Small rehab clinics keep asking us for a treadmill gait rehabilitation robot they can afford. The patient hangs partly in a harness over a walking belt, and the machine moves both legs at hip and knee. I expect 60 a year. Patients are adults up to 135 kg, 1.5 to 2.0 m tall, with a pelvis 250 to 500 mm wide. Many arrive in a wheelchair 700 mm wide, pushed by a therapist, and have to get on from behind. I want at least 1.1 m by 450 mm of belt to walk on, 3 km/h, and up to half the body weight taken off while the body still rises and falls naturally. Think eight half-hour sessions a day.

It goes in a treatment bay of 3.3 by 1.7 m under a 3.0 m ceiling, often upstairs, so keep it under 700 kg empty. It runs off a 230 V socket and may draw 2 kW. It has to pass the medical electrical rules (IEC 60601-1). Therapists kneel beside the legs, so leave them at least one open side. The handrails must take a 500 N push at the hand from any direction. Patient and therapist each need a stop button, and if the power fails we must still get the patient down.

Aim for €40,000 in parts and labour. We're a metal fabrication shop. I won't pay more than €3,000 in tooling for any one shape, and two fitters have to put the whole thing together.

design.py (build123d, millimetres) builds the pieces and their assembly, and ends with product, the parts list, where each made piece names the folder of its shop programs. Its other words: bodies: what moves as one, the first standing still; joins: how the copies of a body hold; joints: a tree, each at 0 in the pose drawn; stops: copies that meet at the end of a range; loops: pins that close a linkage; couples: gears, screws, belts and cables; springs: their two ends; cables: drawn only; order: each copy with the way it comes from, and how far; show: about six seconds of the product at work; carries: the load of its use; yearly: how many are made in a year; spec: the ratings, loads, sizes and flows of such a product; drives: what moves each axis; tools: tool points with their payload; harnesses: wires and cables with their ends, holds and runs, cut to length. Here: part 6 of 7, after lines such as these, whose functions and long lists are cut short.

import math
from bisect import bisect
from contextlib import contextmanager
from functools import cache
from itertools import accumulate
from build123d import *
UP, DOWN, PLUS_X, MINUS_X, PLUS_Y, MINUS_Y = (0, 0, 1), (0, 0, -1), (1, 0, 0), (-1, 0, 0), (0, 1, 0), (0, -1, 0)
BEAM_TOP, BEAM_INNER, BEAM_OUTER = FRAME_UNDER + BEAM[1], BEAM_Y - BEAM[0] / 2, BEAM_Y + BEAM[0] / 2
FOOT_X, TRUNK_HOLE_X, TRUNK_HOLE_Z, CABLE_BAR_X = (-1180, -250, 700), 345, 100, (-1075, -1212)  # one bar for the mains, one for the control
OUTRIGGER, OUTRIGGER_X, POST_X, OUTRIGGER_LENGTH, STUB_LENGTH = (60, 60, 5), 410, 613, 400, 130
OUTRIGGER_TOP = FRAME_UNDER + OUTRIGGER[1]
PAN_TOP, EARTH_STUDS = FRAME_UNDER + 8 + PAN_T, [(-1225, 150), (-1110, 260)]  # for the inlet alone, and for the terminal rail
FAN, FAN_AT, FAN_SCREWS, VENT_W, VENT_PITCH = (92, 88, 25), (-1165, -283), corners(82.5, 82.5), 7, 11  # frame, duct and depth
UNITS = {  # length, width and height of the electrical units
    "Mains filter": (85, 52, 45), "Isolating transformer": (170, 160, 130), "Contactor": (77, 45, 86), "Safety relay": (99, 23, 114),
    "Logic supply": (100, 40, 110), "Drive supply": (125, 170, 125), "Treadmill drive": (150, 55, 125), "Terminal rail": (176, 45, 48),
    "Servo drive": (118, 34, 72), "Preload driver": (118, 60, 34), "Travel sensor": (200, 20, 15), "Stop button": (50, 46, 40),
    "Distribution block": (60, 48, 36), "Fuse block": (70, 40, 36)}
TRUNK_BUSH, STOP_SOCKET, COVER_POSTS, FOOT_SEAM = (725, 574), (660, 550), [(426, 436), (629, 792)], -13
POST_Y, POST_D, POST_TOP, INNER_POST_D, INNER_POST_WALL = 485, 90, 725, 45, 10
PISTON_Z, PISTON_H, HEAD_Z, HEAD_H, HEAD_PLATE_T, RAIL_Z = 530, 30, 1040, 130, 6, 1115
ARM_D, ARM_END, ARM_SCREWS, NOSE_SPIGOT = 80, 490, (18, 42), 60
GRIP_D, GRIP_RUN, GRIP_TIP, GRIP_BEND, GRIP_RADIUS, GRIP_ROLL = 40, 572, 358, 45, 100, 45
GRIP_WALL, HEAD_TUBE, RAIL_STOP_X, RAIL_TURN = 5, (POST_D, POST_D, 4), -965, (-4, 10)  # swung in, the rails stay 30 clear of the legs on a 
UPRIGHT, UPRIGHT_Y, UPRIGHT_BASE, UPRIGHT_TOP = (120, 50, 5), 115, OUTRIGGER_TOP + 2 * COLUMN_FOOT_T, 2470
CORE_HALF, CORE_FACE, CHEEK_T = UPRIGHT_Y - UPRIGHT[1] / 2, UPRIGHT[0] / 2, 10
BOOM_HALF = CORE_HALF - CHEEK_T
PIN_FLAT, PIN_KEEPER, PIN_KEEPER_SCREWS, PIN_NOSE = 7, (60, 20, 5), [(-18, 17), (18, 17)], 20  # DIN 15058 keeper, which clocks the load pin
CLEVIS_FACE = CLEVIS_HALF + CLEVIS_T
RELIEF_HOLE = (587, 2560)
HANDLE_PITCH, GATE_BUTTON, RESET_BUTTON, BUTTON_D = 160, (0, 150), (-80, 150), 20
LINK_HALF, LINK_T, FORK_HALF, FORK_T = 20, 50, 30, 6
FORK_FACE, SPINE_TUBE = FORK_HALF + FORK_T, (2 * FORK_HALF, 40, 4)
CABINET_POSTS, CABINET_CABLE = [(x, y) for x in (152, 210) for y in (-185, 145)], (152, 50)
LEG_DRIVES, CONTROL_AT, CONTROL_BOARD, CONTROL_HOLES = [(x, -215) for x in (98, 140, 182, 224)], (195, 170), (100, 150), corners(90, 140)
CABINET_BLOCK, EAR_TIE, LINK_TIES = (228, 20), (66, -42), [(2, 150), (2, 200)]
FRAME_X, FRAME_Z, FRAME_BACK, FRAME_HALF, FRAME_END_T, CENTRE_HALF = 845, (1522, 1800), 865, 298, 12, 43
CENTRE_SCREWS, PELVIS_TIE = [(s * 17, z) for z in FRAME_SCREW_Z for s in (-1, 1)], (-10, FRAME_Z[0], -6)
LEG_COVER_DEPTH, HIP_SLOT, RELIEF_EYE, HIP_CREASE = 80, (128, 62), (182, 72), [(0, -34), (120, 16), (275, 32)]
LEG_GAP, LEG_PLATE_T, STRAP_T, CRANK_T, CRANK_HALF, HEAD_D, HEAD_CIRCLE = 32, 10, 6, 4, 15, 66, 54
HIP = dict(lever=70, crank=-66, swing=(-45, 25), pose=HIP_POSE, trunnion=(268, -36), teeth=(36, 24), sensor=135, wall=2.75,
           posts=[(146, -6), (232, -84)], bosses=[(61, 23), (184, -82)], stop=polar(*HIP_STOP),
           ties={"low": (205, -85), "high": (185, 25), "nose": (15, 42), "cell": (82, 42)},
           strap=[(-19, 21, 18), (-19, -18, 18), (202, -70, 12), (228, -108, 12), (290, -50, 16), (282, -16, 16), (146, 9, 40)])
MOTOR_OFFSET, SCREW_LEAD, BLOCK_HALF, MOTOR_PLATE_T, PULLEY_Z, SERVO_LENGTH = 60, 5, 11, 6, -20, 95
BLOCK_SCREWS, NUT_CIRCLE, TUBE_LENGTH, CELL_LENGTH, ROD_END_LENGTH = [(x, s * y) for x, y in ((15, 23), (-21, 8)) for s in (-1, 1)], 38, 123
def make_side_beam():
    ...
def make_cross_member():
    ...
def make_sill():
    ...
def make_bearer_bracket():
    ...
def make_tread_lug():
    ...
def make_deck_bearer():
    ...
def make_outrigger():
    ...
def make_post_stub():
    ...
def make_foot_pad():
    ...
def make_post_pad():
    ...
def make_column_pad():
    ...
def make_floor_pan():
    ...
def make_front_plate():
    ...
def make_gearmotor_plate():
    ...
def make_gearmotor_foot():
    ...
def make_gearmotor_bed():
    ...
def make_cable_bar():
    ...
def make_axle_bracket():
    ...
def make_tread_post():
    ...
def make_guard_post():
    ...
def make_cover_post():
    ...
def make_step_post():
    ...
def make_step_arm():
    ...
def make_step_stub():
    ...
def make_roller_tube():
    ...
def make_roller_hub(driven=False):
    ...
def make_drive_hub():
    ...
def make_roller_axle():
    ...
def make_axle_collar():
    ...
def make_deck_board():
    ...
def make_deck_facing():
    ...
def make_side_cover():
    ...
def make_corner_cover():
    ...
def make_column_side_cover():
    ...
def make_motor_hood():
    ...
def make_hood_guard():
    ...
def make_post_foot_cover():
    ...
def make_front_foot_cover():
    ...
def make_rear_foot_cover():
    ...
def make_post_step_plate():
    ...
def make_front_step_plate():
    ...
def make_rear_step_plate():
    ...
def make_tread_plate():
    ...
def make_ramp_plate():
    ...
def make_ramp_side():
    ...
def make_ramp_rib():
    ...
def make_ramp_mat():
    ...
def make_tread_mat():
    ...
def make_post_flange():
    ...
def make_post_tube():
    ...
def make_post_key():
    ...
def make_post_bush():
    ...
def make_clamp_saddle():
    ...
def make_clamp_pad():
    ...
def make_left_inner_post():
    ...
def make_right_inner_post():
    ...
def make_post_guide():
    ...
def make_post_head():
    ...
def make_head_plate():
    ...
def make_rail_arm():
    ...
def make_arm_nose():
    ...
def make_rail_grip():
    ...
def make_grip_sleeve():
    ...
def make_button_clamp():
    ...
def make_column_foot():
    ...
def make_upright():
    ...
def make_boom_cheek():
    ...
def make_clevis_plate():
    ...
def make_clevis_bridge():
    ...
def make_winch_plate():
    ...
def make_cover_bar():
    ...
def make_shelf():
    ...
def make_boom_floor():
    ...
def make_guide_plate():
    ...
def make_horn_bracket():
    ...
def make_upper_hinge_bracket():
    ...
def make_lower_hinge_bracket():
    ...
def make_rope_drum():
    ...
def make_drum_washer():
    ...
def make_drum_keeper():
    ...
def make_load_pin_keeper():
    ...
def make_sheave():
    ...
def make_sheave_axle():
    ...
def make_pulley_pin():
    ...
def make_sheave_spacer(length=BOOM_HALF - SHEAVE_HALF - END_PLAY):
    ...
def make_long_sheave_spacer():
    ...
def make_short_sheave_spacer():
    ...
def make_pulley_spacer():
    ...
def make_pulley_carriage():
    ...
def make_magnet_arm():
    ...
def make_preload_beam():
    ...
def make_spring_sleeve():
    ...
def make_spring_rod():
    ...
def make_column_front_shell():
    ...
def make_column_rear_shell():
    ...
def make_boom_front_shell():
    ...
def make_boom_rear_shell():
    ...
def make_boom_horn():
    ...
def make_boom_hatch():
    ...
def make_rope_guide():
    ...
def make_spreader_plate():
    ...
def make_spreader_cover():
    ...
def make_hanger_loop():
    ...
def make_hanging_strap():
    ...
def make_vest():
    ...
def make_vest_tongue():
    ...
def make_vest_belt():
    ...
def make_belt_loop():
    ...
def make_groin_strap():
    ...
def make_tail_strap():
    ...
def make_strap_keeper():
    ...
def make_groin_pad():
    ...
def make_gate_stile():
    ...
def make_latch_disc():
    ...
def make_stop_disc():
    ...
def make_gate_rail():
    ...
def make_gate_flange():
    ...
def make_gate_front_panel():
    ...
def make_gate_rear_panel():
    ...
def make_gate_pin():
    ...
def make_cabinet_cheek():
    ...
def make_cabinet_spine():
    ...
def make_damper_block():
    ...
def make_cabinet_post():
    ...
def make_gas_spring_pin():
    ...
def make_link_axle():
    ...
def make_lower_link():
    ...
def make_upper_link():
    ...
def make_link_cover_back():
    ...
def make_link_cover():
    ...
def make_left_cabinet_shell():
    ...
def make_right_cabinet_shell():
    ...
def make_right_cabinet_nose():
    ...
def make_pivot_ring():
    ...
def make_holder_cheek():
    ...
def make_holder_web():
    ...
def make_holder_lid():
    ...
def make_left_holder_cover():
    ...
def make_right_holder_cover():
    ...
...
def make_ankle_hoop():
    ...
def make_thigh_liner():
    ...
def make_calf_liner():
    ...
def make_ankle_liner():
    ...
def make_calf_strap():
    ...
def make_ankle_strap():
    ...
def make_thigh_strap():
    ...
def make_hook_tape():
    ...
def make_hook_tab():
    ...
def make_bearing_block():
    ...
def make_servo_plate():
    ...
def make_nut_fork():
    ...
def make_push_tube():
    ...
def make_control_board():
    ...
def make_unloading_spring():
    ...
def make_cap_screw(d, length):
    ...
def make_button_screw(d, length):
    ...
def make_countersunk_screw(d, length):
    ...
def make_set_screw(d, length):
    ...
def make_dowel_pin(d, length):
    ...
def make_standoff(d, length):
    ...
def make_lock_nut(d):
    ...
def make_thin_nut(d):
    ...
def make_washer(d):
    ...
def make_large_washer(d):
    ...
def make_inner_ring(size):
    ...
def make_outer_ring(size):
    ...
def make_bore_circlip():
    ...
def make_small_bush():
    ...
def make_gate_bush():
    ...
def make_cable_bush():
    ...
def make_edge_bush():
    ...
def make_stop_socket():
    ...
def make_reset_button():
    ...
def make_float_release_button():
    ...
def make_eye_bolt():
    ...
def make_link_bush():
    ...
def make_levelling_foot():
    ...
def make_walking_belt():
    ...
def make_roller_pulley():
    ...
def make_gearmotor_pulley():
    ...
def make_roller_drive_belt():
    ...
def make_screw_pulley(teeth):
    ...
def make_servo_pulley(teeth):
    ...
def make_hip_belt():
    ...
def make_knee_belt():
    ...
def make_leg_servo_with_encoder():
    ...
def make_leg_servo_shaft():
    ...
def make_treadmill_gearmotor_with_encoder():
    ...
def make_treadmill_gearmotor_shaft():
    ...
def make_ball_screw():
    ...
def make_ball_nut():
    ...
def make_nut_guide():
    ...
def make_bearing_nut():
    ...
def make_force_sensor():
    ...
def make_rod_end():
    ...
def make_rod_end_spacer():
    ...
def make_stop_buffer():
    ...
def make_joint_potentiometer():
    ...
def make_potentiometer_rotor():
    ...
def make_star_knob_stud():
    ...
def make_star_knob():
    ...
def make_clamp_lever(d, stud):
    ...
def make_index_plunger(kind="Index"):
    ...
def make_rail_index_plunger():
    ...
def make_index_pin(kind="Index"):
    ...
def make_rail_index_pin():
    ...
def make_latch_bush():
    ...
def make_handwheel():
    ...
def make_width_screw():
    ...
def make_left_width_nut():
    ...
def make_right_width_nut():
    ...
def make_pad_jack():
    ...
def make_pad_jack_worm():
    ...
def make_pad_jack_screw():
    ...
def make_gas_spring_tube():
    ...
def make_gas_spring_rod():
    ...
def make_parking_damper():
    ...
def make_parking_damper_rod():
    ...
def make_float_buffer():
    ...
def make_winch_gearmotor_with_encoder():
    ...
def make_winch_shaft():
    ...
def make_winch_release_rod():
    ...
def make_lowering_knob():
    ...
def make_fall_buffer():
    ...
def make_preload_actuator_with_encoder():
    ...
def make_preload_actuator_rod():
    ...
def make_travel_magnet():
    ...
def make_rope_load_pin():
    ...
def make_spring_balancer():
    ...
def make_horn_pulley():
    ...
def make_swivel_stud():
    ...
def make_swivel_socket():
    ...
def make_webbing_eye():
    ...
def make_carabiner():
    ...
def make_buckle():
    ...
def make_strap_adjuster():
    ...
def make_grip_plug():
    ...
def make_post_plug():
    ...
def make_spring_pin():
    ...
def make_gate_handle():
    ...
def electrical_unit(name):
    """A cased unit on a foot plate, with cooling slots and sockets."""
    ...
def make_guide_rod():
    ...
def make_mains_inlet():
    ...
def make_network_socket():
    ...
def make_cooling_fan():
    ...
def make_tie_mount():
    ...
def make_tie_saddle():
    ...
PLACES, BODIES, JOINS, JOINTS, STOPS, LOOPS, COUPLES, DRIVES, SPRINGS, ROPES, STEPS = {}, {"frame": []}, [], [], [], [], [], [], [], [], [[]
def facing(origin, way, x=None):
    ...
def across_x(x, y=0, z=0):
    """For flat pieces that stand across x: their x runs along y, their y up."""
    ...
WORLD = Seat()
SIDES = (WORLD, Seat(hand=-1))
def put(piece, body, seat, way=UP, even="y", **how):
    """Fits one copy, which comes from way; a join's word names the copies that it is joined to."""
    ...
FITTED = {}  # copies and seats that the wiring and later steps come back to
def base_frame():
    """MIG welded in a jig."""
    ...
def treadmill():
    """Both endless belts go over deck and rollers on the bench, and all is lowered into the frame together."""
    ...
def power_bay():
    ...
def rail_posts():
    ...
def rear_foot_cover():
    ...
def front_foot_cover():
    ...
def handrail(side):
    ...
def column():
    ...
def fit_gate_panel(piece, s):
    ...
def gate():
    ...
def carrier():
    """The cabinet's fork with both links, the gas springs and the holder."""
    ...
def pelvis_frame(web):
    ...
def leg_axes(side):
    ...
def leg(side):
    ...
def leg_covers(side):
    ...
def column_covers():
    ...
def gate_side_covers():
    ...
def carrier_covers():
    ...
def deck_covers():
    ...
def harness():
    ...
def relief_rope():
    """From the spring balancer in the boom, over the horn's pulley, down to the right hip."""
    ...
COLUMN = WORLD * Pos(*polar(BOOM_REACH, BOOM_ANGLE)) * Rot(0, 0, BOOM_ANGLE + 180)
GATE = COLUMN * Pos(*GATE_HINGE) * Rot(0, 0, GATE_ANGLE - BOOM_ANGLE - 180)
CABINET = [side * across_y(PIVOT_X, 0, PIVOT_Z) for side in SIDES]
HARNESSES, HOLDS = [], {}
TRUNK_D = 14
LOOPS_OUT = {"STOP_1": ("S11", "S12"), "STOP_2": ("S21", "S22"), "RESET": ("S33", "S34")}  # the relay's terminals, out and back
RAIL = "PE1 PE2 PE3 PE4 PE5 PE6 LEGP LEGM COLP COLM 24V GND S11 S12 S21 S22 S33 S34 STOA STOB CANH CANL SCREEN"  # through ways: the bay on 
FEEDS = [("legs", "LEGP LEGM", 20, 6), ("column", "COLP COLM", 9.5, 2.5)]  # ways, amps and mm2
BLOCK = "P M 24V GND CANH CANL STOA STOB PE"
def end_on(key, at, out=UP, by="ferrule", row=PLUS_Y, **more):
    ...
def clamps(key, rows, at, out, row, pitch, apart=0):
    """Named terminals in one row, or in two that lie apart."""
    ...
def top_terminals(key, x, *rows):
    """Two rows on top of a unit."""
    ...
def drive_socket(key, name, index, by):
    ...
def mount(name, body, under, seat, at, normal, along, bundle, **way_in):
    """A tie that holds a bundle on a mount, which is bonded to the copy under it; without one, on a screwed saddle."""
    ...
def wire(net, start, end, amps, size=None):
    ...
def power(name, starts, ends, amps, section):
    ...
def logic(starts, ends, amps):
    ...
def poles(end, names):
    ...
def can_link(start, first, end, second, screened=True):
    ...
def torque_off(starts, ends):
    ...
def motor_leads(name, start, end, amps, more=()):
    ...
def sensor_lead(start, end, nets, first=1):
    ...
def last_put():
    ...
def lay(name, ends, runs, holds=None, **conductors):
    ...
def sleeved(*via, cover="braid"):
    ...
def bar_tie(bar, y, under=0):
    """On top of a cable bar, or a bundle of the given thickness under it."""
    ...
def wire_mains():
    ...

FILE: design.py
def wire_power_bay():
    mount("pan", "frame", "Floor pan-1", WORLD, (-1120, 149, PAN_TOP), UP, PLUS_X, 9)
    ends = {"rail": top_terminals("Terminal rail", 0, RAIL, ""), "K1": top_terminals("Contactor", -26, "21 A1", "22 A2"), "K2": top_terminals("second Contactor", -26, "21 A1", "22 A2"),
            "relay": top_terminals("Safety relay", -15, "24V S11 S12 S21 S22 S33 S34", "GND 14 24 34 44"), "logic": top_terminals("Logic supply", -26, "24V GND", "24V2 GND2"),
            "fan": end_on("fan", (-30, 40, FAN[2]), by="lead"),
            "drive": top_terminals("Treadmill drive", 0, "CANH CANL CANH2 CANL2", "24V GND STOA STOB"), "supply": top_terminals("Drive supply", 0, "", "LEGP LEGM COLP COLM"),
            "console": end_on("Network socket", (0, 0, -24), DOWN, "solder", PLUS_X, pitch=3)}  # CiA 303-1 pins 1 and 2
    runs = (("rail", 215, [-1040, 149, 130], "pan", 245, [-1200, 175, 160], "bar 1", 86, "bar 2"), ("logic", 140, "bar 3", 205, "fan"),
            ("K1", 100, "bar 1"), ("K2", 115, "bar 1"), ("relay", 85, "bar 2"), ("logic", 95, "bar 2"))
    wires = logic(poles("logic", "24V GND"), poles("rail", "24V GND"), 2) + logic(poles("logic", "24V2 GND2"), poles("fan", "1 2"), 0.15)
    wires += logic(poles("logic", "24V2 GND2"), poles("relay", "24V GND"), 0.6) + torque_off(poles("relay", "34 44"), poles("rail", "STOA STOB"))
    wires += [wire("COIL_1", "relay.14", "K1.A1", 0.2), wire("COIL_2", "relay.24", "K2.A1", 0.2), wire("GND", "K1.A2", "K2.A2", 0.2), wire("GND", "K2.A2", "relay.GND", 0.4),
              wire("RESET_feed", "relay.S33", "K1.21", 0.05), wire("RESET_link", "K1.22", "K2.21", 0.05)]
    for net, (out, back) in LOOPS_OUT.items():
        wires += [wire(f"{net}_out", "K2.22" if net == "RESET" else f"relay.{out}", f"rail.{out}", 0.05), wire(f"{net}_back", f"relay.{back}", f"rail.{back}", 0.05)]
    lay("Controls", ends, [sleeved(*via, cover="grey sleeve") for via in runs], {f"bar {k}": bar_tie(2, y) for k, y in enumerate((125, 40, -140), 1)}, wires=wires)
    lay("Drive power", ends, [sleeved("supply", 160, "under", 200, "rail", cover="grey sleeve")], {"under": bar_tie(1, -30, under=11)},  # the earthed bar lies between it and the mains
        wires=[each for name, ways, amps, section in FEEDS for each in power(name, poles("supply", ways), poles("rail", ways), amps, section)])
    lay("Console link", ends, [["console", 200, [-1195, 285, 150], "bar", 185, "under", 170, "drive"], sleeved("drive", 185, "rail", cover="grey sleeve")],
        {"bar": bar_tie(2, 215, under=5), "under": bar_tie(1, 135, under=5)},
        wires=logic(poles("rail", "24V GND"), poles("drive", "24V GND"), 0.4) + torque_off(poles("rail", "STOA STOB"), poles("drive", "STOA STOB")),
        cables=[can_link("console", "1 2", "drive", "CANH CANL"), can_link("drive", "CANH2 CANL2", "rail", "CANH CANL")])
    lay("Treadmill motor", {"drive": top_terminals("Treadmill drive", 50, "1 2 3 4 5", "6 7 8 9 10"), "motor": end_on("treadmill motor", (0, -37, 204), MINUS_Y, "lead", PLUS_X)},
        [["drive", 215, "motor"]], cables=motor_leads("treadmill", "drive", "motor", 4))

def wire_column():
    for name, z in (("foot", 300), ("riser", 520)):
        mount(name, "frame", "Upright-2", COLUMN, (CORE_FACE, UPRIGHT_Y, z), PLUS_X, UP, TRUNK_D)
    for k, z in enumerate((1095, 1420, 1750, 1990, 2230), 1):
        mount(f"upright {k}", "frame", "Upright-1", COLUMN, (-38, -CORE_HALF, z), PLUS_Y, UP, 7 if k < 4 else 3)
    for k, (x, z) in enumerate(((230, 2530), (480, 2562)), 1):
        mount(f"boom {k}", "frame", "Boom cheek-1", COLUMN, (x, -BOOM_HALF, z), PLUS_Y, PLUS_X, 3)
    mount("boom 3", "frame", "Boom cheek-1", COLUMN, (665, -CORE_HALF, 2582), MINUS_Y, PLUS_X, 3)
    drive, driver = ("column Servo drive", "Servo drive"), ("column Preload driver", "Preload driver")
    mount("drive flank", "frame", *FITTED[drive[0]], (0, -UNITS["Servo drive"][1] / 2, 45), MINUS_Y, PLUS_X, 4, path=[(0, 0, 5), (0, 250, 0)])
    block_end = clamps("column Distribution block", (BLOCK, BLOCK.replace(" ", "2 ") + "2"), (30, 0, 20), PLUS_X, PLUS_Y, 5, 14)
    lay("Column supply", {"block": block_end, "drive": drive_socket(*drive, 0, "pluggable 5.08 6"), "driver": drive_socket(*driver, 0, "pluggable 5.08 6"),
                          "torque off": drive_socket(*drive, 2, "pluggable 3.81 2")},
        [["block", 68, "fork"], ["fork", 90, "drive"], ["fork", 125, "driver"], ["fork", 155, "drive flank", 105, "torque off"]],
        {"fork": {"at": COLUMN.point(-25, 30, 770), "along": COLUMN.way((0.2, -1, 1))}},
        wires=torque_off(poles("block", "STOA STOB"), poles("torque off", "1 2")) + [
            each for end, k, amps in (("drive", "", 7), ("driver", "2", 2.5))
            for each in power("column", poles("block", f"P{k} M{k}"), poles(end, "1 2"), amps, 2.5) + logic(poles("block", f"24V{k} GND{k}"), poles(end, "3 4"), 0.5)],
        cables=[can_link("block", f"CANH{k} CANL{k}", end, "5 6", screened=False) for end, k in (("drive", ""), ("driver", "2"))])
    lay("Winch motor", {"drive": drive_socket(*drive, 1, "Mini-Fit 2x7"), "motor": end_on("winch", (30, 290, 40), PLUS_Y, "lead", PLUS_X)}, [["drive", 215, "motor"]],
        cables=motor_leads("winch", "drive", "motor", 6.5, [("BRAKE+", "pink"), ("BRAKE-", "violet"), ("TOP", "orange"), ("BOTTOM", "yellow")]))
    lay("Unloading unit", {"driver": drive_socket(*driver, 1, "Micro-Fit 2x7"), "travel": end_on("travel", (-100, 0, 9), MINUS_X, "lead"),
                           "actuator": end_on("preload", (-16, -16, 150), UP, "lead"), "load pin": end_on("tip sheave", (0, 0, CLEVIS_FACE + PIN_NOSE), UP, "M8 4")},
        [["driver", 125, "upright 1", 327, "upright 2", 332, "upright 3", 242, "upright 4", 242, "upright 5", 535, COLUMN.point(-10, -72, 2480), "boom 1", 255, "boom 2",
          215, *(COLUMN.point(RELIEF_HOLE[0] + x, y, RELIEF_HOLE[1]) for x, y in ((-8, -74), (8, -98))), "boom 3", 185, COLUMN.point(780, -116, 2570), "load pin"],
         ["upright 3", 200, "actuator"], ["driver", 260, COLUMN.point(50, -65, 1050), "travel"]],
        cables=[sensor_lead("driver", "travel", ("TRAVEL+", "TRAVEL", "TRAVEL-"), 7), sensor_lead("driver", "load pin", ("BRIDGE+", "ROPE-", "ROPE+", "BRIDGE-"), 10),
                {"kind": "6x0.14 cable", "d": 5.5, "from": "driver", "to": "actuator", "cores": [[f"preload {net}", str(k), str(k), colour, 2.5 if k < 3 else 0.05] for k, (net, colour) in enumerate(
                    (("M+", "red 0.75 mm2"), ("M-", "black 0.75 mm2"), ("5V", "brown"), ("0V", "blue"), ("A", "white"), ("B", "green")), 1)]}])


def trunk_mounts():
    for y, out in ((BEAM_INNER, MINUS_Y), (BEAM_OUTER, PLUS_Y)):
        put("Edge bush", "frame", WORLD * facing((TRUNK_HOLE_X, y, TRUNK_HOLE_Z), out), press="Side beam-2")
    for k, x in enumerate((-740, -440, -140, 160), 1):
        mount(f"beam {k}", "frame", "Side beam-2", WORLD, (x, BEAM_INNER, 150), MINUS_Y, PLUS_X, TRUNK_D)
        HOLDS[f"beam {k}"]["after"] = last_put()  # the trunk is tied along the beam before the deck goes in, and its ends lie coiled
    mount("pod", "frame", "Outrigger-2", WORLD, (OUTRIGGER_X, 505, OUTRIGGER_TOP), UP, (1, 1, 0), TRUNK_D)


def wire_trunk(after):
    cabinet = CABINET[0]
    ends = {"rail": top_terminals("Terminal rail", 0, "", RAIL), "column": clamps("column Distribution block", (BLOCK, BLOCK.replace(" ", "2 ") + "2"), (-30, 0, 20), MINUS_X, PLUS_Y, 5, 14),
            "cabinet": clamps("Fuse block", [BLOCK], (0, 20, 24), PLUS_Y, PLUS_X, 8),
            "gate button": end_on("gate button", (0, 0, 0), DOWN, pitch=3), "reset": end_on("Reset button", (-BUTTON_D / 2, 0, -15), MINUS_X, "solder", pitch=4),
            "socket": end_on("Stop socket", (0, 0, -14), DOWN, "lead")}
    runs = [("rail", 455, [-945, 110, 175], [-872, 150, 190], [-864, 270, 195], [-825, 318, 168], "beam 1", 303, "beam 2", 303, "beam 3", 303, "beam 4",
             420, [TRUNK_HOLE_X - 90, 322, 112], [TRUNK_HOLE_X - 30, 305, TRUNK_HOLE_Z], [TRUNK_HOLE_X, BEAM_INNER, TRUNK_HOLE_Z], [TRUNK_HOLE_X, BEAM_OUTER, TRUNK_HOLE_Z], "pod"),
            ("pod", 380, COLUMN.point(125, 0, 158), COLUMN.point(55, 10, 175), "foot", 223, "riser", 215, COLUMN.point(45, 76, 600), "column"),
            ("pod", 1150, [500, 530, 140], [575, 541, 152], [670, 580, 122], [*TRUNK_BUSH, 160], [*TRUNK_BUSH, 200], GATE.point(10, 10, 480), GATE.point(62, 55, 670),
             "stile", 280, GATE.point(90, 0, 1000), "panel 1", 203, "panel 2", 390, cabinet.point(*CABINET_CABLE, -130), cabinet.point(*CABINET_CABLE, 30), "cabinet"),
            ("panel 1", 160, "gate button"), ("panel 2", 120, "reset"), ("pod", 280, [520, 530, 145], [590, 545, 148], "socket")]
    wires = [each for (name, ways, *rating), end in zip(FEEDS, ("cabinet", "column")) for each in power(name, poles("rail", ways), poles(end, "P M"), *rating)]
    wires += logic(poles("rail", "24V GND"), poles("column", "24V GND"), 1.6) + logic(poles("column", "24V2 GND2"), poles("cabinet", "24V GND"), 0.8)
    wires += torque_off(poles("rail", "STOA STOB"), poles("column", "STOA STOB")) + torque_off(poles("column", "STOA2 STOB2"), poles("cabinet", "STOA STOB"))
    wires += [wire("PE", "rail.PE5", "column.PE", 0), wire("PE", "rail.PE6", "cabinet.PE", 0)]
    for k, (net, (out, back)) in enumerate(LOOPS_OUT.items(), 1):
        first, last = ("reset.1", "reset.2") if net == "RESET" else (f"gate button.{k}", f"socket.{2 + k}")
        wires += [wire(f"{net}_out", f"rail.{out}", first, 0.05), wire(f"{net}_back", last, f"rail.{back}", 0.05)]
    wires += [wire(f"STOP_{k}_link", f"gate button.{2 + k}", f"socket.{k}", 0.05) for k in (1, 2)]
    lay("Trunk", ends, [sleeved(*run) for run in runs], wires=wires, after=after,
        cables=[can_link("rail", "CANH CANL", "column", "CANH CANL"), can_link("column", "CANH2 CANL2", "cabinet", "CANH CANL")])


def wire_rail_stop():
    post = WORLD * Pos(POST_X, POST_Y)
    ties = {name: {"by": "tape", "on": "Rail arm-2", "at": post.point(x, 0, RAIL_Z - ARM_D / 2 - 2.5), "along": MINUS_X} for name, x in (("root", -120), ("nose", -420))}  # hook and loop straps
    ties["grip"] = {"tie": "Rail grip-2", "at": post.point(RAIL_STOP_X + 170, GRIP_D / 2 + 2.5, RAIL_Z), "along": MINUS_X}
    cores = [[f"STOP_{net}", str(k), str(k), colour, 0.05] for k, (net, colour) in enumerate((("1_link", "brown"), ("2_link", "white"), ("1_back", "blue"), ("2_back", "black")), 1)]
    lay("Rail stop", {"socket": end_on("Stop socket", (0, 0, 6), by="M12 4"), "button": end_on("rail button", (25, 12, 14), PLUS_X, "lead")},
        [["socket", 1000, post.point(65, 65, 600), post.point(70, 50, 955), "head", 122, "root", 302, "nose", 381, "grip", 175, "button"]], ties,
        cables=[{"kind": "4x0.25 robot cable", "d": 4.5, "from": "socket", "to": "button", "cores": cores}])


LIMBS = [f"{side} {limb}" for side in ("left", "right") for limb in ("hip", "knee")]


def wire_cabinet():
    """Each drive has its own fused pair; logic, CAN and safe torque off go from plug to plug."""
    near, limbs = CABINET[0], LIMBS[::-1]
    ends = {"block": clamps("Fuse block", ("F1 F2 F3 F4 24V CANH", "M1 M2 M3 M4 GND CANL"), (-35, 0, 20), MINUS_X, PLUS_Y, 6, 14),
            **{limb: drive_socket(f"{limb} drive", "Servo drive", 0, "pluggable 5.08 6") for limb in limbs}}
    forks = {f"fork {k}": {"at": near.point(x - 8, -98, 96), "along": near.way(MINUS_X)} for k, (x, _) in enumerate(LEG_DRIVES[:0:-1], 1)}
    runs = [["block", 95, "fork 1", 43, "fork 2", 43, "fork 3", 64, limbs[3]], *([fork, 52, limb] for fork, limb in zip(forks, limbs))]
    wires, cables = [], []
    for k, (before, limb) in enumerate(zip(["block", *limbs], limbs), 1):
        wires += power(limb, poles("block", f"F{k} M{k}"), poles(limb, "1 2"), 5, 1.5) + logic(poles(before, "3 4" if k > 1 else "24V GND"), poles(limb, "3 4"), 0.5)
        cables += [can_link(before, "5 6" if k > 1 else "CANH CANL", limb, "5 6", screened=False)]
    lay("Cabinet supply", ends, runs, forks, wires=wires, cables=cables)
    mount("flank", "gate", *FITTED[f"{limbs[0]} drive"], (0, UNITS["Servo drive"][1] / 2, 25), PLUS_Y, PLUS_X, 4)
    ends = {"block": clamps("Fuse block", ["1 2"], (-20, -20, 24), MINUS_Y, PLUS_X, 8), **{limb: drive_socket(f"{limb} drive", "Servo drive", 2, "pluggable 3.81 2") for limb in limbs}}
    loops = [stop for (x, y), limb in zip(LEG_DRIVES[-2::-1], limbs[1:]) for stop in (110, near.point(x + 21, y - 112, 80), limb)]
    lay("Torque off", ends, [sleeved("block", 250, "flank", 112, limbs[0], *loops, cover="sleeve")],
        wires=[each for before, limb in zip(["block", *limbs], limbs) for each in torque_off(poles(before, "1 2"), poles(limb, "1 2"))])
    lay("Board supply", {"block": clamps("Fuse block", ["24V GND CANH CANL"], (35, 0, 20), PLUS_X, PLUS_Y, 5), "board": {"board": "Control board-1", "ref": "J1"}},
        [{"via": ["block", 66, "board"], "cover": "twisted"}],
        wires=[wire(net, f"block.{net.lstrip('+')}", f"board.{k}", amps, f"0.25 mm2 {colour} flex")
               for k, (net, colour, amps) in enumerate((("+24V", "orange", 0.3), ("GND", "grey", 0.3), ("CANH", "yellow", 0.05), ("CANL", "green", 0.05)), 1)])


def joint_mounts(name, sizes, body, axis):
    """Inside a leg cover, and on the inner face of the hip plate."""
    at_hip = {"low": (DOWN, PLUS_Y, 14), "high": (DOWN, (-0.6, 0.8, 0), 14), "nose": (DOWN, (-1, -0.1, 0), 10), "cell": (UP, MINUS_Y, 3)}
    at_knee = {"top": (UP, (-0.5, -0.87, 0), 10), "front": (UP, MINUS_Y, 10), "cell": (UP, (0.8, -0.6, 0), 5)}
    for tag, (normal, along, bundle) in (at_hip if sizes is HIP else at_knee).items():
        mount(f"{name} {tag}", body, None, axis, (*sizes["ties"][tag], -LEG_GAP - LEG_PLATE_T * (normal == DOWN)), normal, along, bundle)


def wire_legs():
    """The loom moves at every step, so all its saddles are screwed; it unplugs from each motor and sensor."""
    near = CABINET[0]
    mount("ear", "gate", None, near, (*EAR_TIE, FORK_FACE), UP, (-0.8, 0.6, 0), 22)
    for name, at in zip(("link low", "link high"), LINK_TIES):
        mount(name, "lower link", None, near, (*at, LINK_T / 2), UP, PLUS_Y, 20)
    mount("pelvis", "pelvis", None, WORLD * across_x(FRAME_X), PELVIS_TIE, MINUS_Y, (0.8, 0, -0.6), 20)
    forks = {"sensors": {"at": near.point(165, 10, 92), "along": near.way(MINUS_Y)}}
    ends, cables, runs = {}, [], [["sensors", 170, near.point(135, -62, 75), "ear"], sleeved("ear", 240, near.point(12, 20, 58), "link low", 50.3, "link high", 445, [872, -105, 1420], "pelvis")]
    for k, limb in enumerate(LIMBS, 1):
        drive, board, motor, force, angle = (f"{limb} {part}" for part in ("drive", "board", "motor", "force", "angle"))
        ends |= {drive: drive_socket(drive, "Servo drive", 1, "Mini-Fit 2x7"), board: {"board": "Control board-1", "ref": f"J{k + 1}", "keyed": "labels"},
                 motor: end_on(motor, (0, 0, SERVO_LENGTH), by="Mini-Fit 2x5"), force: end_on(force, (11, 0, CELL_LENGTH / 2), PLUS_X, "JST GH 4"), angle: end_on(angle, (0, 0, 0), PLUS_X, "JST GH 3")}
        if "hip" in limb:  # its boot leads the cable aft, clear of the stop
            ends[force]["exit"] = FITTED[force][1].way((0.6, 0, -0.8))
        else:  # an angled hood spares the screened leads a tight turn
            ends[motor]["exit"] = FITTED[motor][1].way(PLUS_X)
        runs += [[drive, (120, 140, 170, 210)[k - 1], "ear"], [board, (250, 210, 170, 135)[k - 1], "sensors"]]
        cables += [*motor_leads(limb, drive, motor, 5), sensor_lead(board, force, ("+3V3", f"CELL{k}N", f"CELL{k}P", "GND")), sensor_lead(board, angle, ("+3V3", f"POT{k}", "GND"), 5)]
    for side in SIDES:
        (hip, knee, _), h, k = leg_axes(side), f"{side.side} hip ", f"{side.side} knee "
        slot = hip.point(*HIP_SLOT, -LEG_GAP - 5)
        swag = [470, [765, -10, 1490], [700, -200, 1460]] if side.hand > 0 else [430, [715, 200, 1460]]
        runs += [sleeved("pelvis", *swag, h + "low", 118, h + "high", 183, hip.point(100, 38, -53), h + "nose", 320, hip.point(-105, 25, -48), k + "top"),
                 [h + "high", 220, slot, hip.point(104, 22, 4), h + "motor"], [h + "high", 142, slot, h + "cell", 125, h + "force"], [h + "high", 205, slot, hip.point(45, 55, -26), h + "angle"],
                 [k + "top", 140, k + "front", 106, knee.point(-192, 145, -14), k + "motor"], [k + "front", 170, k + "cell", 116, k + "force"],
                 [k + "cell", 152, knee.point(-70, 55, -29), k + "angle"]]
    lay("Legs", ends, runs, forks, cables=cables)


base_frame()
trunk_mounts()
treadmill()
power_bay()
wire_power_bay()
wire_mains()
rail_posts()
column()
rear_foot_cover()
wire_column()
gate()
holder_web = carrier()
cabinet_bolted = last_put()
fit_gate_panel("Gate rear panel", 1)
wire_trunk(after=cabinet_bolted)
wire_cabinet()
gate_side_covers()
front_foot_cover()
column_covers()
pelvis_frame(holder_web)
for each in SIDES:
    leg(each)
relief_rope()
wire_legs()
carrier_covers()
for each in SIDES:
    leg_covers(each)
    handrail(each)
wire_rail_stop()
deck_covers()
harness()


if __name__ == "__main__":
    side_beam = make_side_beam()
    cross_member = make_cross_member()
    floor_pan = make_floor_pan()
    front_plate = make_front_plate()
    gearmotor_bed = make_gearmotor_bed()
    tread_post = make_tread_post()
    axle_bracket = make_axle_bracket()
    bearer_bracket = make_bearer_bracket()
    tread_lug = make_tread_lug()
    guard_post = make_guard_post()
    post_stub = make_post_stub()
    outrigger = make_outrigger()
    sill = make_sill()
    cover_post = make_cover_post()
    step_arm = make_step_arm()
    step_post = make_step_post()
    step_stub = make_step_stub()
    post_pad = make_post_pad()
    column_pad = make_column_pad()
    foot_pad = make_foot_pad()
    levelling_foot = make_levelling_foot()
    thin_nut_m12 = make_thin_nut(12)
    edge_bush = make_edge_bush()
    tie_mount = make_tie_mount()
    deck_board = make_deck_board()
    deck_facing = make_deck_facing()
    deck_bearer = make_deck_bearer()
    roller_tube = make_roller_tube()
    drive_hub = make_drive_hub()
    roller_hub = make_roller_hub()
    bearing_6205_inner_ring = make_inner_ring(6205)
    bearing_6205_outer_ring = make_outer_ring(6205)
    roller_axle = make_roller_axle()
    axle_collar = make_axle_collar()
    set_screw_m4x4 = make_set_screw(4, 4)
    roller_pulley = make_roller_pulley()
    cap_screw_m5x30 = make_cap_screw(5, 30)
    walking_belt = make_walking_belt()
    roller_drive_belt = make_roller_drive_belt()
    countersunk_screw_m6x80 = make_countersunk_screw(6, 80)
    cap_screw_m8x50 = make_cap_screw(8, 50)
    cap_screw_m8x60 = make_cap_screw(8, 60)
    gearmotor_foot = make_gearmotor_foot()
    gearmotor_plate = make_gearmotor_plate()
    treadmill_gearmotor_with_encoder = make_treadmill_gearmotor_with_encoder()
    treadmill_gearmotor_shaft = make_treadmill_gearmotor_shaft()
    button_screw_m6x20 = make_button_screw(6, 20)
    gearmotor_pulley = make_gearmotor_pulley()
    set_screw_m5x8 = make_set_screw(5, 8)
    washer_m8 = make_washer(8)
    cap_screw_m8x20 = make_cap_screw(8, 20)
    isolating_transformer = electrical_unit("Isolating transformer")
    cap_screw_m4x8 = make_cap_screw(4, 8)
    contactor = electrical_unit("Contactor")
    safety_relay = electrical_unit("Safety relay")
    logic_supply = electrical_unit("Logic supply")
    drive_supply = electrical_unit("Drive supply")
    treadmill_drive = electrical_unit("Treadmill drive")
    terminal_rail = electrical_unit("Terminal rail")
    cooling_fan = make_cooling_fan()
    cap_screw_m4x30 = make_cap_screw(4, 30)
    mains_inlet = make_mains_inlet()
    button_screw_m3x8 = make_button_screw(3, 8)
    network_socket = make_network_socket()
    standoff_m4x35 = make_standoff(4, 35)
    cable_bar = make_cable_bar()
    button_screw_m4x10 = make_button_screw(4, 10)
    mains_filter = electrical_unit("Mains filter")
    post_flange = make_post_flange()
    post_key = make_post_key()
    post_tube = make_post_tube()
    cap_screw_m10x25 = make_cap_screw(10, 25)
    standoff_m4x30 = make_standoff(4, 30)
    post_step_plate = make_post_step_plate()
    countersunk_screw_m4x10 = make_countersunk_screw(4, 10)
    post_foot_cover = make_post_foot_cover()
    button_screw_m4x16 = make_button_screw(4, 16)
    column_foot = make_column_foot()
    upright = make_upright()
    boom_cheek = make_boom_cheek()
    shelf = make_shelf()
    winch_plate = make_winch_plate()
    cover_bar = make_cover_bar()
    boom_floor = make_boom_floor()
    guide_plate = make_guide_plate()
    clevis_bridge = make_clevis_bridge()
    clevis_plate = make_clevis_plate()
    horn_bracket = make_horn_bracket()
    lower_hinge_bracket = make_lower_hinge_bracket()
    upper_hinge_bracket = make_upper_hinge_bracket()
    pulley_carriage = make_pulley_carriage()
    sheave_piece = make_sheave()
    bearing_6304_inner_ring = make_inner_ring(6304)
    bearing_6304_outer_ring = make_outer_ring(6304)
    bore_circlip = make_bore_circlip()
    pulley_spacer = make_pulley_spacer()
    pulley_pin = make_pulley_pin()
    large_washer_m8 = make_large_washer(8)
    button_screw_m8x16 = make_button_screw(8, 16)
    spring_sleeve = make_spring_sleeve()
    unloading_spring = make_unloading_spring()
    preload_beam = make_preload_beam()
    preload_actuator_with_encoder = make_preload_actuator_with_encoder()
    preload_actuator_rod = make_preload_actuator_rod()
    dowel_pin_10x50 = make_dowel_pin(10, 50)
    spring_rod = make_spring_rod()
    cap_screw_m8x25 = make_cap_screw(8, 25)
    cap_screw_m10x160 = make_cap_screw(10, 160)
    large_washer_m10 = make_large_washer(10)
    fall_buffer = make_fall_buffer()
    short_sheave_spacer = make_short_sheave_spacer()
    long_sheave_spacer = make_long_sheave_spacer()
    sheave_axle = make_sheave_axle()
    sheave_spacer = make_sheave_spacer()
    rope_load_pin = make_rope_load_pin()
    load_pin_keeper = make_load_pin_keeper()
    button_screw_m6x12 = make_button_screw(6, 12)
    standoff_m6x90 = make_standoff(6, 90)
    cable_bush = make_cable_bush()
    winch_gearmotor_with_encoder = make_winch_gearmotor_with_encoder()
    winch_shaft = make_winch_shaft()
    winch_release_rod = make_winch_release_rod()
    rope_drum = make_rope_drum()
    drum_washer = make_drum_washer()
    button_screw_m10x25 = make_button_screw(10, 25)
    drum_keeper = make_drum_keeper()
    cap_screw_m5x45 = make_cap_screw(5, 45)
    servo_drive = electrical_unit("Servo drive")
    preload_driver = electrical_unit("Preload driver")
    distribution_block = electrical_unit("Distribution block")
    travel_sensor = electrical_unit("Travel sensor")
    standoff_m4x45 = make_standoff(4, 45)
    magnet_arm = make_magnet_arm()
    travel_magnet = make_travel_magnet()
    spring_balancer = make_spring_balancer()
    washer_m16 = make_washer(16)
    cap_screw_m16x40 = make_cap_screw(16, 40)
    rear_step_plate = make_rear_step_plate()
    rear_foot_cover_piece = make_rear_foot_cover()
    stop_socket = make_stop_socket()
    thin_nut_m20 = make_thin_nut(20)
    gate_stile = make_gate_stile()
    gate_rail = make_gate_rail()
    stop_disc = make_stop_disc()
    latch_disc = make_latch_disc()
    gate_flange = make_gate_flange()
    gate_bush = make_gate_bush()
    latch_bush = make_latch_bush()
    gate_front_panel = make_gate_front_panel()
    gate_handle = make_gate_handle()
    gate_pin = make_gate_pin()
    index_plunger_piece = make_index_plunger()
    index_pin = make_index_pin()
    dowel_pin_12x35 = make_dowel_pin(12, 35)
    cabinet_cheek = make_cabinet_cheek()
    cabinet_post = make_cabinet_post()
    cabinet_spine = make_cabinet_spine()
    damper_block = make_damper_block()
    parking_damper = make_parking_damper()
    parking_damper_rod = make_parking_damper_rod()
    gas_spring_pin = make_gas_spring_pin()
    link_axle = make_link_axle()
    float_buffer = make_float_buffer()
    cap_screw_m10x20 = make_cap_screw(10, 20)
    upper_link = make_upper_link()
    link_bush = make_link_bush()
    lower_link = make_lower_link()
    holder_cheek = make_holder_cheek()
    holder_web_piece = make_holder_web()
    holder_lid = make_holder_lid()
    back_post = make_back_post()
    pad_jack = make_pad_jack()
    pad_jack_worm = make_pad_jack_worm()
    pad_jack_screw = make_pad_jack_screw()
    button_screw_m5x12 = make_button_screw(5, 12)
    gas_spring_tube = make_gas_spring_tube()
    gas_spring_rod = make_gas_spring_rod()
    large_washer_m6 = make_large_washer(6)
    standoff_m4x80 = make_standoff(4, 80)
    fuse_block = electrical_unit("Fuse block")
    standoff_m3x10 = make_standoff(3, 10)
    control_board = make_control_board()
    left_holder_cover = make_left_holder_cover()
    right_holder_cover = make_right_holder_cover()
    rating_plate = make_rating_plate()
    handwheel_piece = make_handwheel()
    cap_screw_m12x30 = make_cap_screw(12, 30)
    gate_rear_panel = make_gate_rear_panel()
    stop_button = electrical_unit("Stop button")
    lock_nut_m4 = make_lock_nut(4)
    reset_button = make_reset_button()
    right_cabinet_shell = make_right_cabinet_shell()
    float_release_button = make_float_release_button()
    right_cabinet_nose = make_right_cabinet_nose()
    front_step_plate = make_front_step_plate()
    front_foot_cover_piece = make_front_foot_cover()
    standoff_m4x60 = make_standoff(4, 60)
    column_front_shell = make_column_front_shell()
    column_rear_shell = make_column_rear_shell()
    lowering_knob = make_lowering_knob()
    standoff_m4x50 = make_standoff(4, 50)
    standoff_m4x55 = make_standoff(4, 55)
    standoff_m4x22 = make_standoff(4, 22)
    boom_front_shell = make_boom_front_shell()
    boom_rear_shell = make_boom_rear_shell()
    horn_pulley = make_horn_pulley()
    boom_horn = make_boom_horn()
    boom_hatch = make_boom_hatch()
    rope_guide = make_rope_guide()
    button_screw_m4x30 = make_button_screw(4, 30)
    centre_block = make_centre_block()
    guide_rod = make_guide_rod()
    width_screw = make_width_screw()
    hip_carriage = make_hip_carriage()
    carriage_bush = make_carriage_bush()
    left_width_nut = make_left_width_nut()
    dowel_pin_10x24 = make_dowel_pin(10, 24)
    clamp_lever_m8x40 = make_clamp_lever(8, 40)
    frame_end = make_frame_end()
    small_bush = make_small_bush()
    button_screw_m8x25 = make_button_screw(8, 25)
    right_width_nut = make_right_width_nut()
    pelvis_plate = make_pelvis_plate()
    cap_screw_m6x20 = make_cap_screw(6, 20)
    pad_guide_rod = make_pad_guide_rod()
    pad_board = make_pad_board()
    countersunk_screw_m6x20 = make_countersunk_screw(6, 20)
    pad_cushion = make_pad_cushion()
    back_clamp = make_back_clamp()
    back_slider = make_back_slider()
    dowel_pin_10x32 = make_dowel_pin(10, 32)
    back_rod = make_back_rod()
    back_tube = make_back_tube()
    clamp_lever_m6x16 = make_clamp_lever(6, 16)
    clamp_lever_m10x40 = make_clamp_lever(10, 40)
    left_hip_plate = make_left_hip_plate()
    yoke_block = make_yoke_block()
    countersunk_screw_m6x25 = make_countersunk_screw(6, 25)
    yoke_lug_piece = make_yoke_lug()
    joint_shaft = make_joint_shaft()
    plate_post = make_plate_post()
    hip_stop = make_hip_stop()
    stop_buffer = make_stop_buffer()
    countersunk_screw_m8x20 = make_countersunk_screw(8, 20)
    joint_potentiometer = make_joint_potentiometer()
    potentiometer_rotor = make_potentiometer_rotor()
    tie_saddle = make_tie_saddle()
    left_thigh_bar = make_left_thigh_bar()
    bearing_7004_inner_ring = make_inner_ring(7004)
    bearing_7004_outer_ring = make_outer_ring(7004)
    hip_crank = make_hip_crank()
    bearing_block = make_bearing_block()
    dowel_pin_10x20 = make_dowel_pin(10, 20)
    bearing_7001_inner_ring = make_inner_ring(7001)
    bearing_7001_outer_ring = make_outer_ring(7001)
    nut_guide = make_nut_guide()
    ball_screw = make_ball_screw()
    ball_nut = make_ball_nut()
    nut_fork = make_nut_fork()
    push_tube = make_push_tube()
    button_screw_m5x25 = make_button_screw(5, 25)
    force_sensor = make_force_sensor()
    thin_nut_m10 = make_thin_nut(10)
    rod_end = make_rod_end()
    bearing_nut = make_bearing_nut()
    servo_plate = make_servo_plate()
    leg_servo_with_encoder = make_leg_servo_with_encoder()
    leg_servo_shaft = make_leg_servo_shaft()
    cap_screw_m4x16 = make_cap_screw(4, 16)
    screw_pulley_36t = make_screw_pulley(36)
    set_screw_m4x5 = make_set_screw(4, 5)
    servo_pulley_24t = make_servo_pulley(24)
    hip_belt = make_hip_belt()
    rod_end_spacer = make_rod_end_spacer()
    cap_screw_m10x45 = make_cap_screw(10, 45)
    lock_nut_m10 = make_lock_nut(10)
    joint_spacer = make_joint_spacer()
    hip_outer_plate = make_hip_outer_plate()
    button_screw_m6x16 = make_button_screw(6, 16)
    button_screw_m8x20 = make_button_screw(8, 20)
    left_knee_plate = make_left_knee_plate()
    thigh_sleeve = make_thigh_sleeve()
    knee_stop = make_knee_stop()
    knee_knuckle = make_knee_knuckle()
    knee_crank = make_knee_crank()
    screw_pulley_30t = make_screw_pulley(30)
    servo_pulley_30t = make_servo_pulley(30)
    knee_belt = make_knee_belt()
    knee_outer_plate = make_knee_outer_plate()
    shank_sleeve = make_shank_sleeve()
    left_knee_guard = make_left_knee_guard()
    shank_bar = make_shank_bar()
    star_knob_stud = make_star_knob_stud()
    star_knob = make_star_knob()
    latch_lug = make_latch_lug()
    right_hip_plate = make_right_hip_plate()
    right_thigh_bar = make_right_thigh_bar()
    right_knee_plate = make_right_knee_plate()
    right_knee_guard = make_right_knee_guard()
    eye_bolt = make_eye_bolt()
    left_cabinet_shell = make_left_cabinet_shell()
    pivot_ring = make_pivot_ring()
    link_cover_back = make_link_cover_back()
    link_cover = make_link_cover()
    left_hip_cover = make_left_hip_cover()
    cover_boss = make_cover_boss()
    joint_ring = make_joint_ring()
    countersunk_screw_m5x20 = make_countersunk_screw(5, 20)
    left_thigh_cover = make_left_thigh_cover()
    hip_pad = make_hip_pad()
    cuff_clamp = make_cuff_clamp()
    thigh_hoop = make_thigh_hoop()
    hoop_bracket = make_hoop_bracket()
    hoop_clamp = make_hoop_clamp()
    cap_screw_m5x40 = make_cap_screw(5, 40)

    thigh_liner = make_thigh_liner()
    thigh_strap = make_thigh_strap()
    hook_tape = make_hook_tape()
    large_washer_m5 = make_large_washer(5)
    button_screw_m5x8 = make_button_screw(5, 8)
    cuff_rod = make_cuff_rod()
    clamp_lever_m8x16 = make_clamp_lever(8, 16)
    ankle_hoop = make_ankle_hoop()
    ankle_liner = make_ankle_liner()
    ankle_strap = make_ankle_strap()
    hook_tab = make_hook_tab()
    calf_hoop = make_calf_hoop()
    calf_liner = make_calf_liner()
    calf_strap = make_calf_strap()
    left_inner_post = make_left_inner_post()
    head_plate = make_head_plate()
    post_head = make_post_head()
    rail_arm = make_rail_arm()
    arm_nose = make_arm_nose()
    rail_grip = make_rail_grip()
    grip_sleeve = make_grip_sleeve()
    grip_plug = make_grip_plug()
    set_screw_m8x20 = make_set_screw(8, 20)
    set_screw_m8x25 = make_set_screw(8, 25)
    post_plug = make_post_plug()
    post_bush = make_post_bush()
    clamp_pad = make_clamp_pad()
    post_guide = make_post_guide()
    spring_pin = make_spring_pin()
    clamp_saddle = make_clamp_saddle()
    cap_screw_m6x35 = make_cap_screw(6, 35)
    clamp_lever_m10x32 = make_clamp_lever(10, 32)
    rail_index_plunger = make_rail_index_plunger()
    rail_index_pin = make_rail_index_pin()
    thin_nut_m24 = make_thin_nut(24)
    right_hip_cover = make_right_hip_cover()
    right_thigh_cover = make_right_thigh_cover()
    right_inner_post = make_right_inner_post()
    button_clamp = make_button_clamp()
    set_screw_m6x8 = make_set_screw(6, 8)
    tread_plate = make_tread_plate()
    ramp_plate = make_ramp_plate()
    ramp_rib = make_ramp_rib()
    ramp_side = make_ramp_side()
    ramp_mat = make_ramp_mat()
    tread_mat = make_tread_mat()
    side_cover = make_side_cover()
    corner_cover = make_corner_cover()
    column_side_cover = make_column_side_cover()
    hood_guard = make_hood_guard()
    motor_hood = make_motor_hood()
    spreader_plate = make_spreader_plate()
    spreader_cover = make_spreader_cover()
    swivel_stud = make_swivel_stud()
    swivel_socket = make_swivel_socket()
    lock_nut_m12 = make_lock_nut(12)
    webbing_eye = make_webbing_eye()
    carabiner = make_carabiner()
    hanger_loop = make_hanger_loop()
    hanging_strap = make_hanging_strap()
    vest = make_vest()
    vest_tongue = make_vest_tongue()
    vest_belt = make_vest_belt()
    buckle = make_buckle()
    belt_loop = make_belt_loop()
    groin_strap = make_groin_strap()
    groin_pad = make_groin_pad()
    strap_keeper = make_strap_keeper()
    tail_strap = make_tail_strap()
    strap_adjuster = make_strap_adjuster()

    assembly = Compound(children=[
        *[place * side_beam for place in PLACES["Side beam"]],  # Side beam
        *[place * cross_member for place in PLACES["Cross member"]],  # Cross member
        *[place * floor_pan for place in PLACES["Floor pan"]],  # Floor pan
        *[place * front_plate for place in PLACES["Front plate"]],  # Front plate
        *[place * gearmotor_bed for place in PLACES["Gearmotor bed"]],  # Gearmotor bed
        *[place * tread_post for place in PLACES["Tread post"]],  # Tread post
        *[place * axle_bracket for place in PLACES["Axle bracket"]],  # Axle bracket
        *[place * bearer_bracket for place in PLACES["Bearer bracket"]],  # Bearer bracket
        *[place * tread_lug for place in PLACES["Tread lug"]],  # Tread lug
        *[place * guard_post for place in PLACES["Guard post"]],  # Guard post
        *[place * post_stub for place in PLACES["Post stub"]],  # Post stub
        *[place * outrigger for place in PLACES["Outrigger"]],  # Outrigger
        *[place * sill for place in PLACES["Sill"]],  # Sill
        *[place * cover_post for place in PLACES["Cover post"]],  # Cover post
        *[place * step_arm for place in PLACES["Step arm"]],  # Step arm
        *[place * step_post for place in PLACES["Step post"]],  # Step post
        *[place * step_stub for place in PLACES["Step stub"]],  # Step stub
        *[place * post_pad for place in PLACES["Post pad"]],  # Post pad
        *[place * column_pad for place in PLACES["Column pad"]],  # Column pad
        *[place * foot_pad for place in PLACES["Foot pad"]],  # Foot pad
        *[place * levelling_foot for place in PLACES["Levelling foot"]],  # Levelling foot
        *[place * thin_nut_m12 for place in PLACES["Thin nut M12"]],  # Thin nut M12
        *[place * edge_bush for place in PLACES["Edge bush"]],  # Edge bush
        *[place * tie_mount for place in PLACES["Tie mount"]],  # Tie mount
        *[place * deck_board for place in PLACES["Deck board"]],  # Deck board
        *[place * deck_facing for place in PLACES["Deck facing"]],  # Deck facing
        *[place * deck_bearer for place in PLACES["Deck bearer"]],  # Deck bearer
        *[place * roller_tube for place in PLACES["Roller tube"]],  # Roller tube
        *[place * drive_hub for place in PLACES["Drive hub"]],  # Drive hub
        *[place * roller_hub for place in PLACES["Roller hub"]],  # Roller hub
        *[place * bearing_6205_inner_ring for place in PLACES["Bearing 6205 inner ring"]],  # Bearing 6205 inner ring
        *[place * bearing_6205_outer_ring for place in PLACES["Bearing 6205 outer ring"]],  # Bearing 6205 outer ring
        *[place * roller_axle for place in PLACES["Roller axle"]],  # Roller axle
        *[place * axle_collar for place in PLACES["Axle collar"]],  # Axle collar
        *[place * set_screw_m4x4 for place in PLACES["Set screw M4x4"]],  # Set screw M4x4
        *[place * roller_pulley for place in PLACES["Roller pulley"]],  # Roller pulley
        *[place * cap_screw_m5x30 for place in PLACES["Cap screw M5x30"]],  # Cap screw M5x30
        *[place * walking_belt for place in PLACES["Walking belt"]],  # Walking belt
        *[place * roller_drive_belt for place in PLACES["Roller drive belt"]],  # Roller drive belt
        *[place * countersunk_screw_m6x80 for place in PLACES["Countersunk screw M6x80"]],  # Countersunk screw M6x80
        *[place * cap_screw_m8x50 for place in PLACES["Cap screw M8x50"]],  # Cap screw M8x50
        *[place * cap_screw_m8x60 for place in PLACES["Cap screw M8x60"]],  # Cap screw M8x60
        *[place * gearmotor_foot for place in PLACES["Gearmotor foot"]],  # Gearmotor foot
        *[place * gearmotor_plate for place in PLACES["Gearmotor plate"]],  # Gearmotor plate
        *[place * treadmill_gearmotor_with_encoder for place in PLACES["Treadmill gearmotor with encoder"]],  # Treadmill gearmotor with encoder
        *[place * treadmill_gearmotor_shaft for place in PLACES["Treadmill gearmotor shaft"]],  # Treadmill gearmotor shaft
        *[place * button_screw_m6x20 for place in PLACES["Button screw M6x20"]],  # Button screw M6x20
        *[place * gearmotor_pulley for place in PLACES["Gearmotor pulley"]],  # Gearmotor pulley
        *[place * set_screw_m5x8 for place in PLACES["Set screw M5x8"]],  # Set screw M5x8
        *[place * washer_m8 for place in PLACES["Washer M8"]],  # Washer M8
        *[place * cap_screw_m8x20 for place in PLACES["Cap screw M8x20"]],  # Cap screw M8x20
        *[place * isolating_transformer for place in PLACES["Isolating transformer"]],  # Isolating transformer
        *[place * cap_screw_m4x8 for place in PLACES["Cap screw M4x8"]],  # Cap screw M4x8
        *[place * contactor for place in PLACES["Contactor"]],  # Contactor
        *[place * safety_relay for place in PLACES["Safety relay"]],  # Safety relay
        *[place * logic_supply for place in PLACES["Logic supply"]],  # Logic supply
        *[place * drive_supply for place in PLACES["Drive supply"]],  # Drive supply
        *[place * treadmill_drive for place in PLACES["Treadmill drive"]],  # Treadmill drive
        *[place * terminal_rail for place in PLACES["Terminal rail"]],  # Terminal rail
        *[place * cooling_fan for place in PLACES["Cooling fan"]],  # Cooling fan
        *[place * cap_screw_m4x30 for place in PLACES["Cap screw M4x30"]],  # Cap screw M4x30
        *[place * mains_inlet for place in PLACES["Mains inlet"]],  # Mains inlet
        *[place * button_screw_m3x8 for place in PLACES["Button screw M3x8"]],  # Button screw M3x8
        *[place * network_socket for place in PLACES["Network socket"]],  # Network socket
        *[place * standoff_m4x35 for place in PLACES["Standoff M4x35"]],  # Standoff M4x35
        *[place * cable_bar for place in PLACES["Cable bar"]],  # Cable bar
        *[place * button_screw_m4x10 for place in PLACES["Button screw M4x10"]],  # Button screw M4x10
        *[place * mains_filter for place in PLACES["Mains filter"]],  # Mains filter
        *[place * post_flange for place in PLACES["Post flange"]],  # Post flange
        *[place * post_key for place in PLACES["Post key"]],  # Post key
        *[place * post_tube for place in PLACES["Post tube"]],  # Post tube
        *[place * cap_screw_m10x25 for place in PLACES["Cap screw M10x25"]],  # Cap screw M10x25
        *[place * standoff_m4x30 for place in PLACES["Standoff M4x30"]],  # Standoff M4x30
        *[place * post_step_plate for place in PLACES["Post step plate"]],  # Post step plate
        *[place * countersunk_screw_m4x10 for place in PLACES["Countersunk screw M4x10"]],  # Countersunk screw M4x10
        *[place * post_foot_cover for place in PLACES["Post foot cover"]],  # Post foot cover
        *[place * button_screw_m4x16 for place in PLACES["Button screw M4x16"]],  # Button screw M4x16
        *[place * column_foot for place in PLACES["Column foot"]],  # Column foot
        *[place * upright for place in PLACES["Upright"]],  # Upright
        *[place * boom_cheek for place in PLACES["Boom cheek"]],  # Boom cheek
        *[place * shelf for place in PLACES["Shelf"]],  # Shelf
        *[place * winch_plate for place in PLACES["Winch plate"]],  # Winch plate
        *[place * cover_bar for place in PLACES["Cover bar"]],  # Cover bar
        *[place * boom_floor for place in PLACES["Boom floor"]],  # Boom floor
        *[place * guide_plate for place in PLACES["Guide plate"]],  # Guide plate
        *[place * clevis_bridge for place in PLACES["Clevis bridge"]],  # Clevis bridge
        *[place * clevis_plate for place in PLACES["Clevis plate"]],  # Clevis plate
        *[place * horn_bracket for place in PLACES["Horn bracket"]],  # Horn bracket
        *[place * lower_hinge_bracket for place in PLACES["Lower hinge bracket"]],  # Lower hinge bracket
        *[place * upper_hinge_bracket for place in PLACES["Upper hinge bracket"]],  # Upper hinge bracket
        *[place * pulley_carriage for place in PLACES["Pulley carriage"]],  # Pulley carriage
        *[place * sheave_piece for place in PLACES["Sheave"]],  # Sheave
        *[place * bearing_6304_inner_ring for place in PLACES["Bearing 6304 inner ring"]],  # Bearing 6304 inner ring
        *[place * bearing_6304_outer_ring for place in PLACES["Bearing 6304 outer ring"]],  # Bearing 6304 outer ring
        *[place * bore_circlip for place in PLACES["Bore circlip"]],  # Bore circlip
        *[place * pulley_spacer for place in PLACES["Pulley spacer"]],  # Pulley spacer
        *[place * pulley_pin for place in PLACES["Pulley pin"]],  # Pulley pin
        *[place * large_washer_m8 for place in PLACES["Large washer M8"]],  # Large washer M8
        *[place * button_screw_m8x16 for place in PLACES["Button screw M8x16"]],  # Button screw M8x16
        *[place * spring_sleeve for place in PLACES["Spring sleeve"]],  # Spring sleeve
        *[place * unloading_spring for place in PLACES["Unloading spring"]],  # Unloading spring
        *[place * preload_beam for place in PLACES["Preload beam"]],  # Preload beam
        *[place * preload_actuator_with_encoder for place in PLACES["Preload actuator with encoder"]],  # Preload actuator with encoder
        *[place * preload_actuator_rod for place in PLACES["Preload actuator rod"]],  # Preload actuator rod
        *[place * dowel_pin_10x50 for place in PLACES["Dowel pin 10x50"]],  # Dowel pin 10x50
        *[place * spring_rod for place in PLACES["Spring rod"]],  # Spring rod
        *[place * cap_screw_m8x25 for place in PLACES["Cap screw M8x25"]],  # Cap screw M8x25
        *[place * cap_screw_m10x160 for place in PLACES["Cap screw M10x160"]],  # Cap screw M10x160
        *[place * large_washer_m10 for place in PLACES["Large washer M10"]],  # Large washer M10
        *[place * fall_buffer for place in PLACES["Fall buffer"]],  # Fall buffer
        *[place * short_sheave_spacer for place in PLACES["Short sheave spacer"]],  # Short sheave spacer
        *[place * long_sheave_spacer for place in PLACES["Long sheave spacer"]],  # Long sheave spacer
        *[place * sheave_axle for place in PLACES["Sheave axle"]],  # Sheave axle
        *[place * sheave_spacer for place in PLACES["Sheave spacer"]],  # Sheave spacer
        *[place * rope_load_pin for place in PLACES["Rope load pin"]],  # Rope load pin
        *[place * load_pin_keeper for place in PLACES["Load pin keeper"]],  # Load pin keeper
        *[place * button_screw_m6x12 for place in PLACES["Button screw M6x12"]],  # Button screw M6x12
        *[place * standoff_m6x90 for place in PLACES["Standoff M6x90"]],  # Standoff M6x90
        *[place * cable_bush for place in PLACES["Cable bush"]],  # Cable bush
        *[place * winch_gearmotor_with_encoder for place in PLACES["Winch gearmotor with encoder"]],  # Winch gearmotor with encoder
        *[place * winch_shaft for place in PLACES["Winch shaft"]],  # Winch shaft
        *[place * winch_release_rod for place in PLACES["Winch release rod"]],  # Winch release rod
        *[place * rope_drum for place in PLACES["Rope drum"]],  # Rope drum
        *[place * drum_washer for place in PLACES["Drum washer"]],  # Drum washer
        *[place * button_screw_m10x25 for place in PLACES["Button screw M10x25"]],  # Button screw M10x25
        *[place * drum_keeper for place in PLACES["Drum keeper"]],  # Drum keeper
        *[place * cap_screw_m5x45 for place in PLACES["Cap screw M5x45"]],  # Cap screw M5x45
        *[place * servo_drive for place in PLACES["Servo drive"]],  # Servo drive
        *[place * preload_driver for place in PLACES["Preload driver"]],  # Preload driver
        *[place * distribution_block for place in PLACES["Distribution block"]],  # Distribution block
        *[place * travel_sensor for place in PLACES["Travel sensor"]],  # Travel sensor
        *[place * standoff_m4x45 for place in PLACES["Standoff M4x45"]],  # Standoff M4x45
        *[place * magnet_arm for place in PLACES["Magnet arm"]],  # Magnet arm
        *[place * travel_magnet for place in PLACES["Travel magnet"]],  # Travel magnet
        *[place * spring_balancer for place in PLACES["Spring balancer"]],  # Spring balancer
        *[place * washer_m16 for place in PLACES["Washer M16"]],  # Washer M16
        *[place * cap_screw_m16x40 for place in PLACES["Cap screw M16x40"]],  # Cap screw M16x40
        *[place * rear_step_plate for place in PLACES["Rear step plate"]],  # Rear step plate
        *[place * rear_foot_cover_piece for place in PLACES["Rear foot cover"]],  # Rear foot cover
        *[place * stop_socket for place in PLACES["Stop socket"]],  # Stop socket
        *[place * thin_nut_m20 for place in PLACES["Thin nut M20"]],  # Thin nut M20
        *[place * gate_stile for place in PLACES["Gate stile"]],  # Gate stile
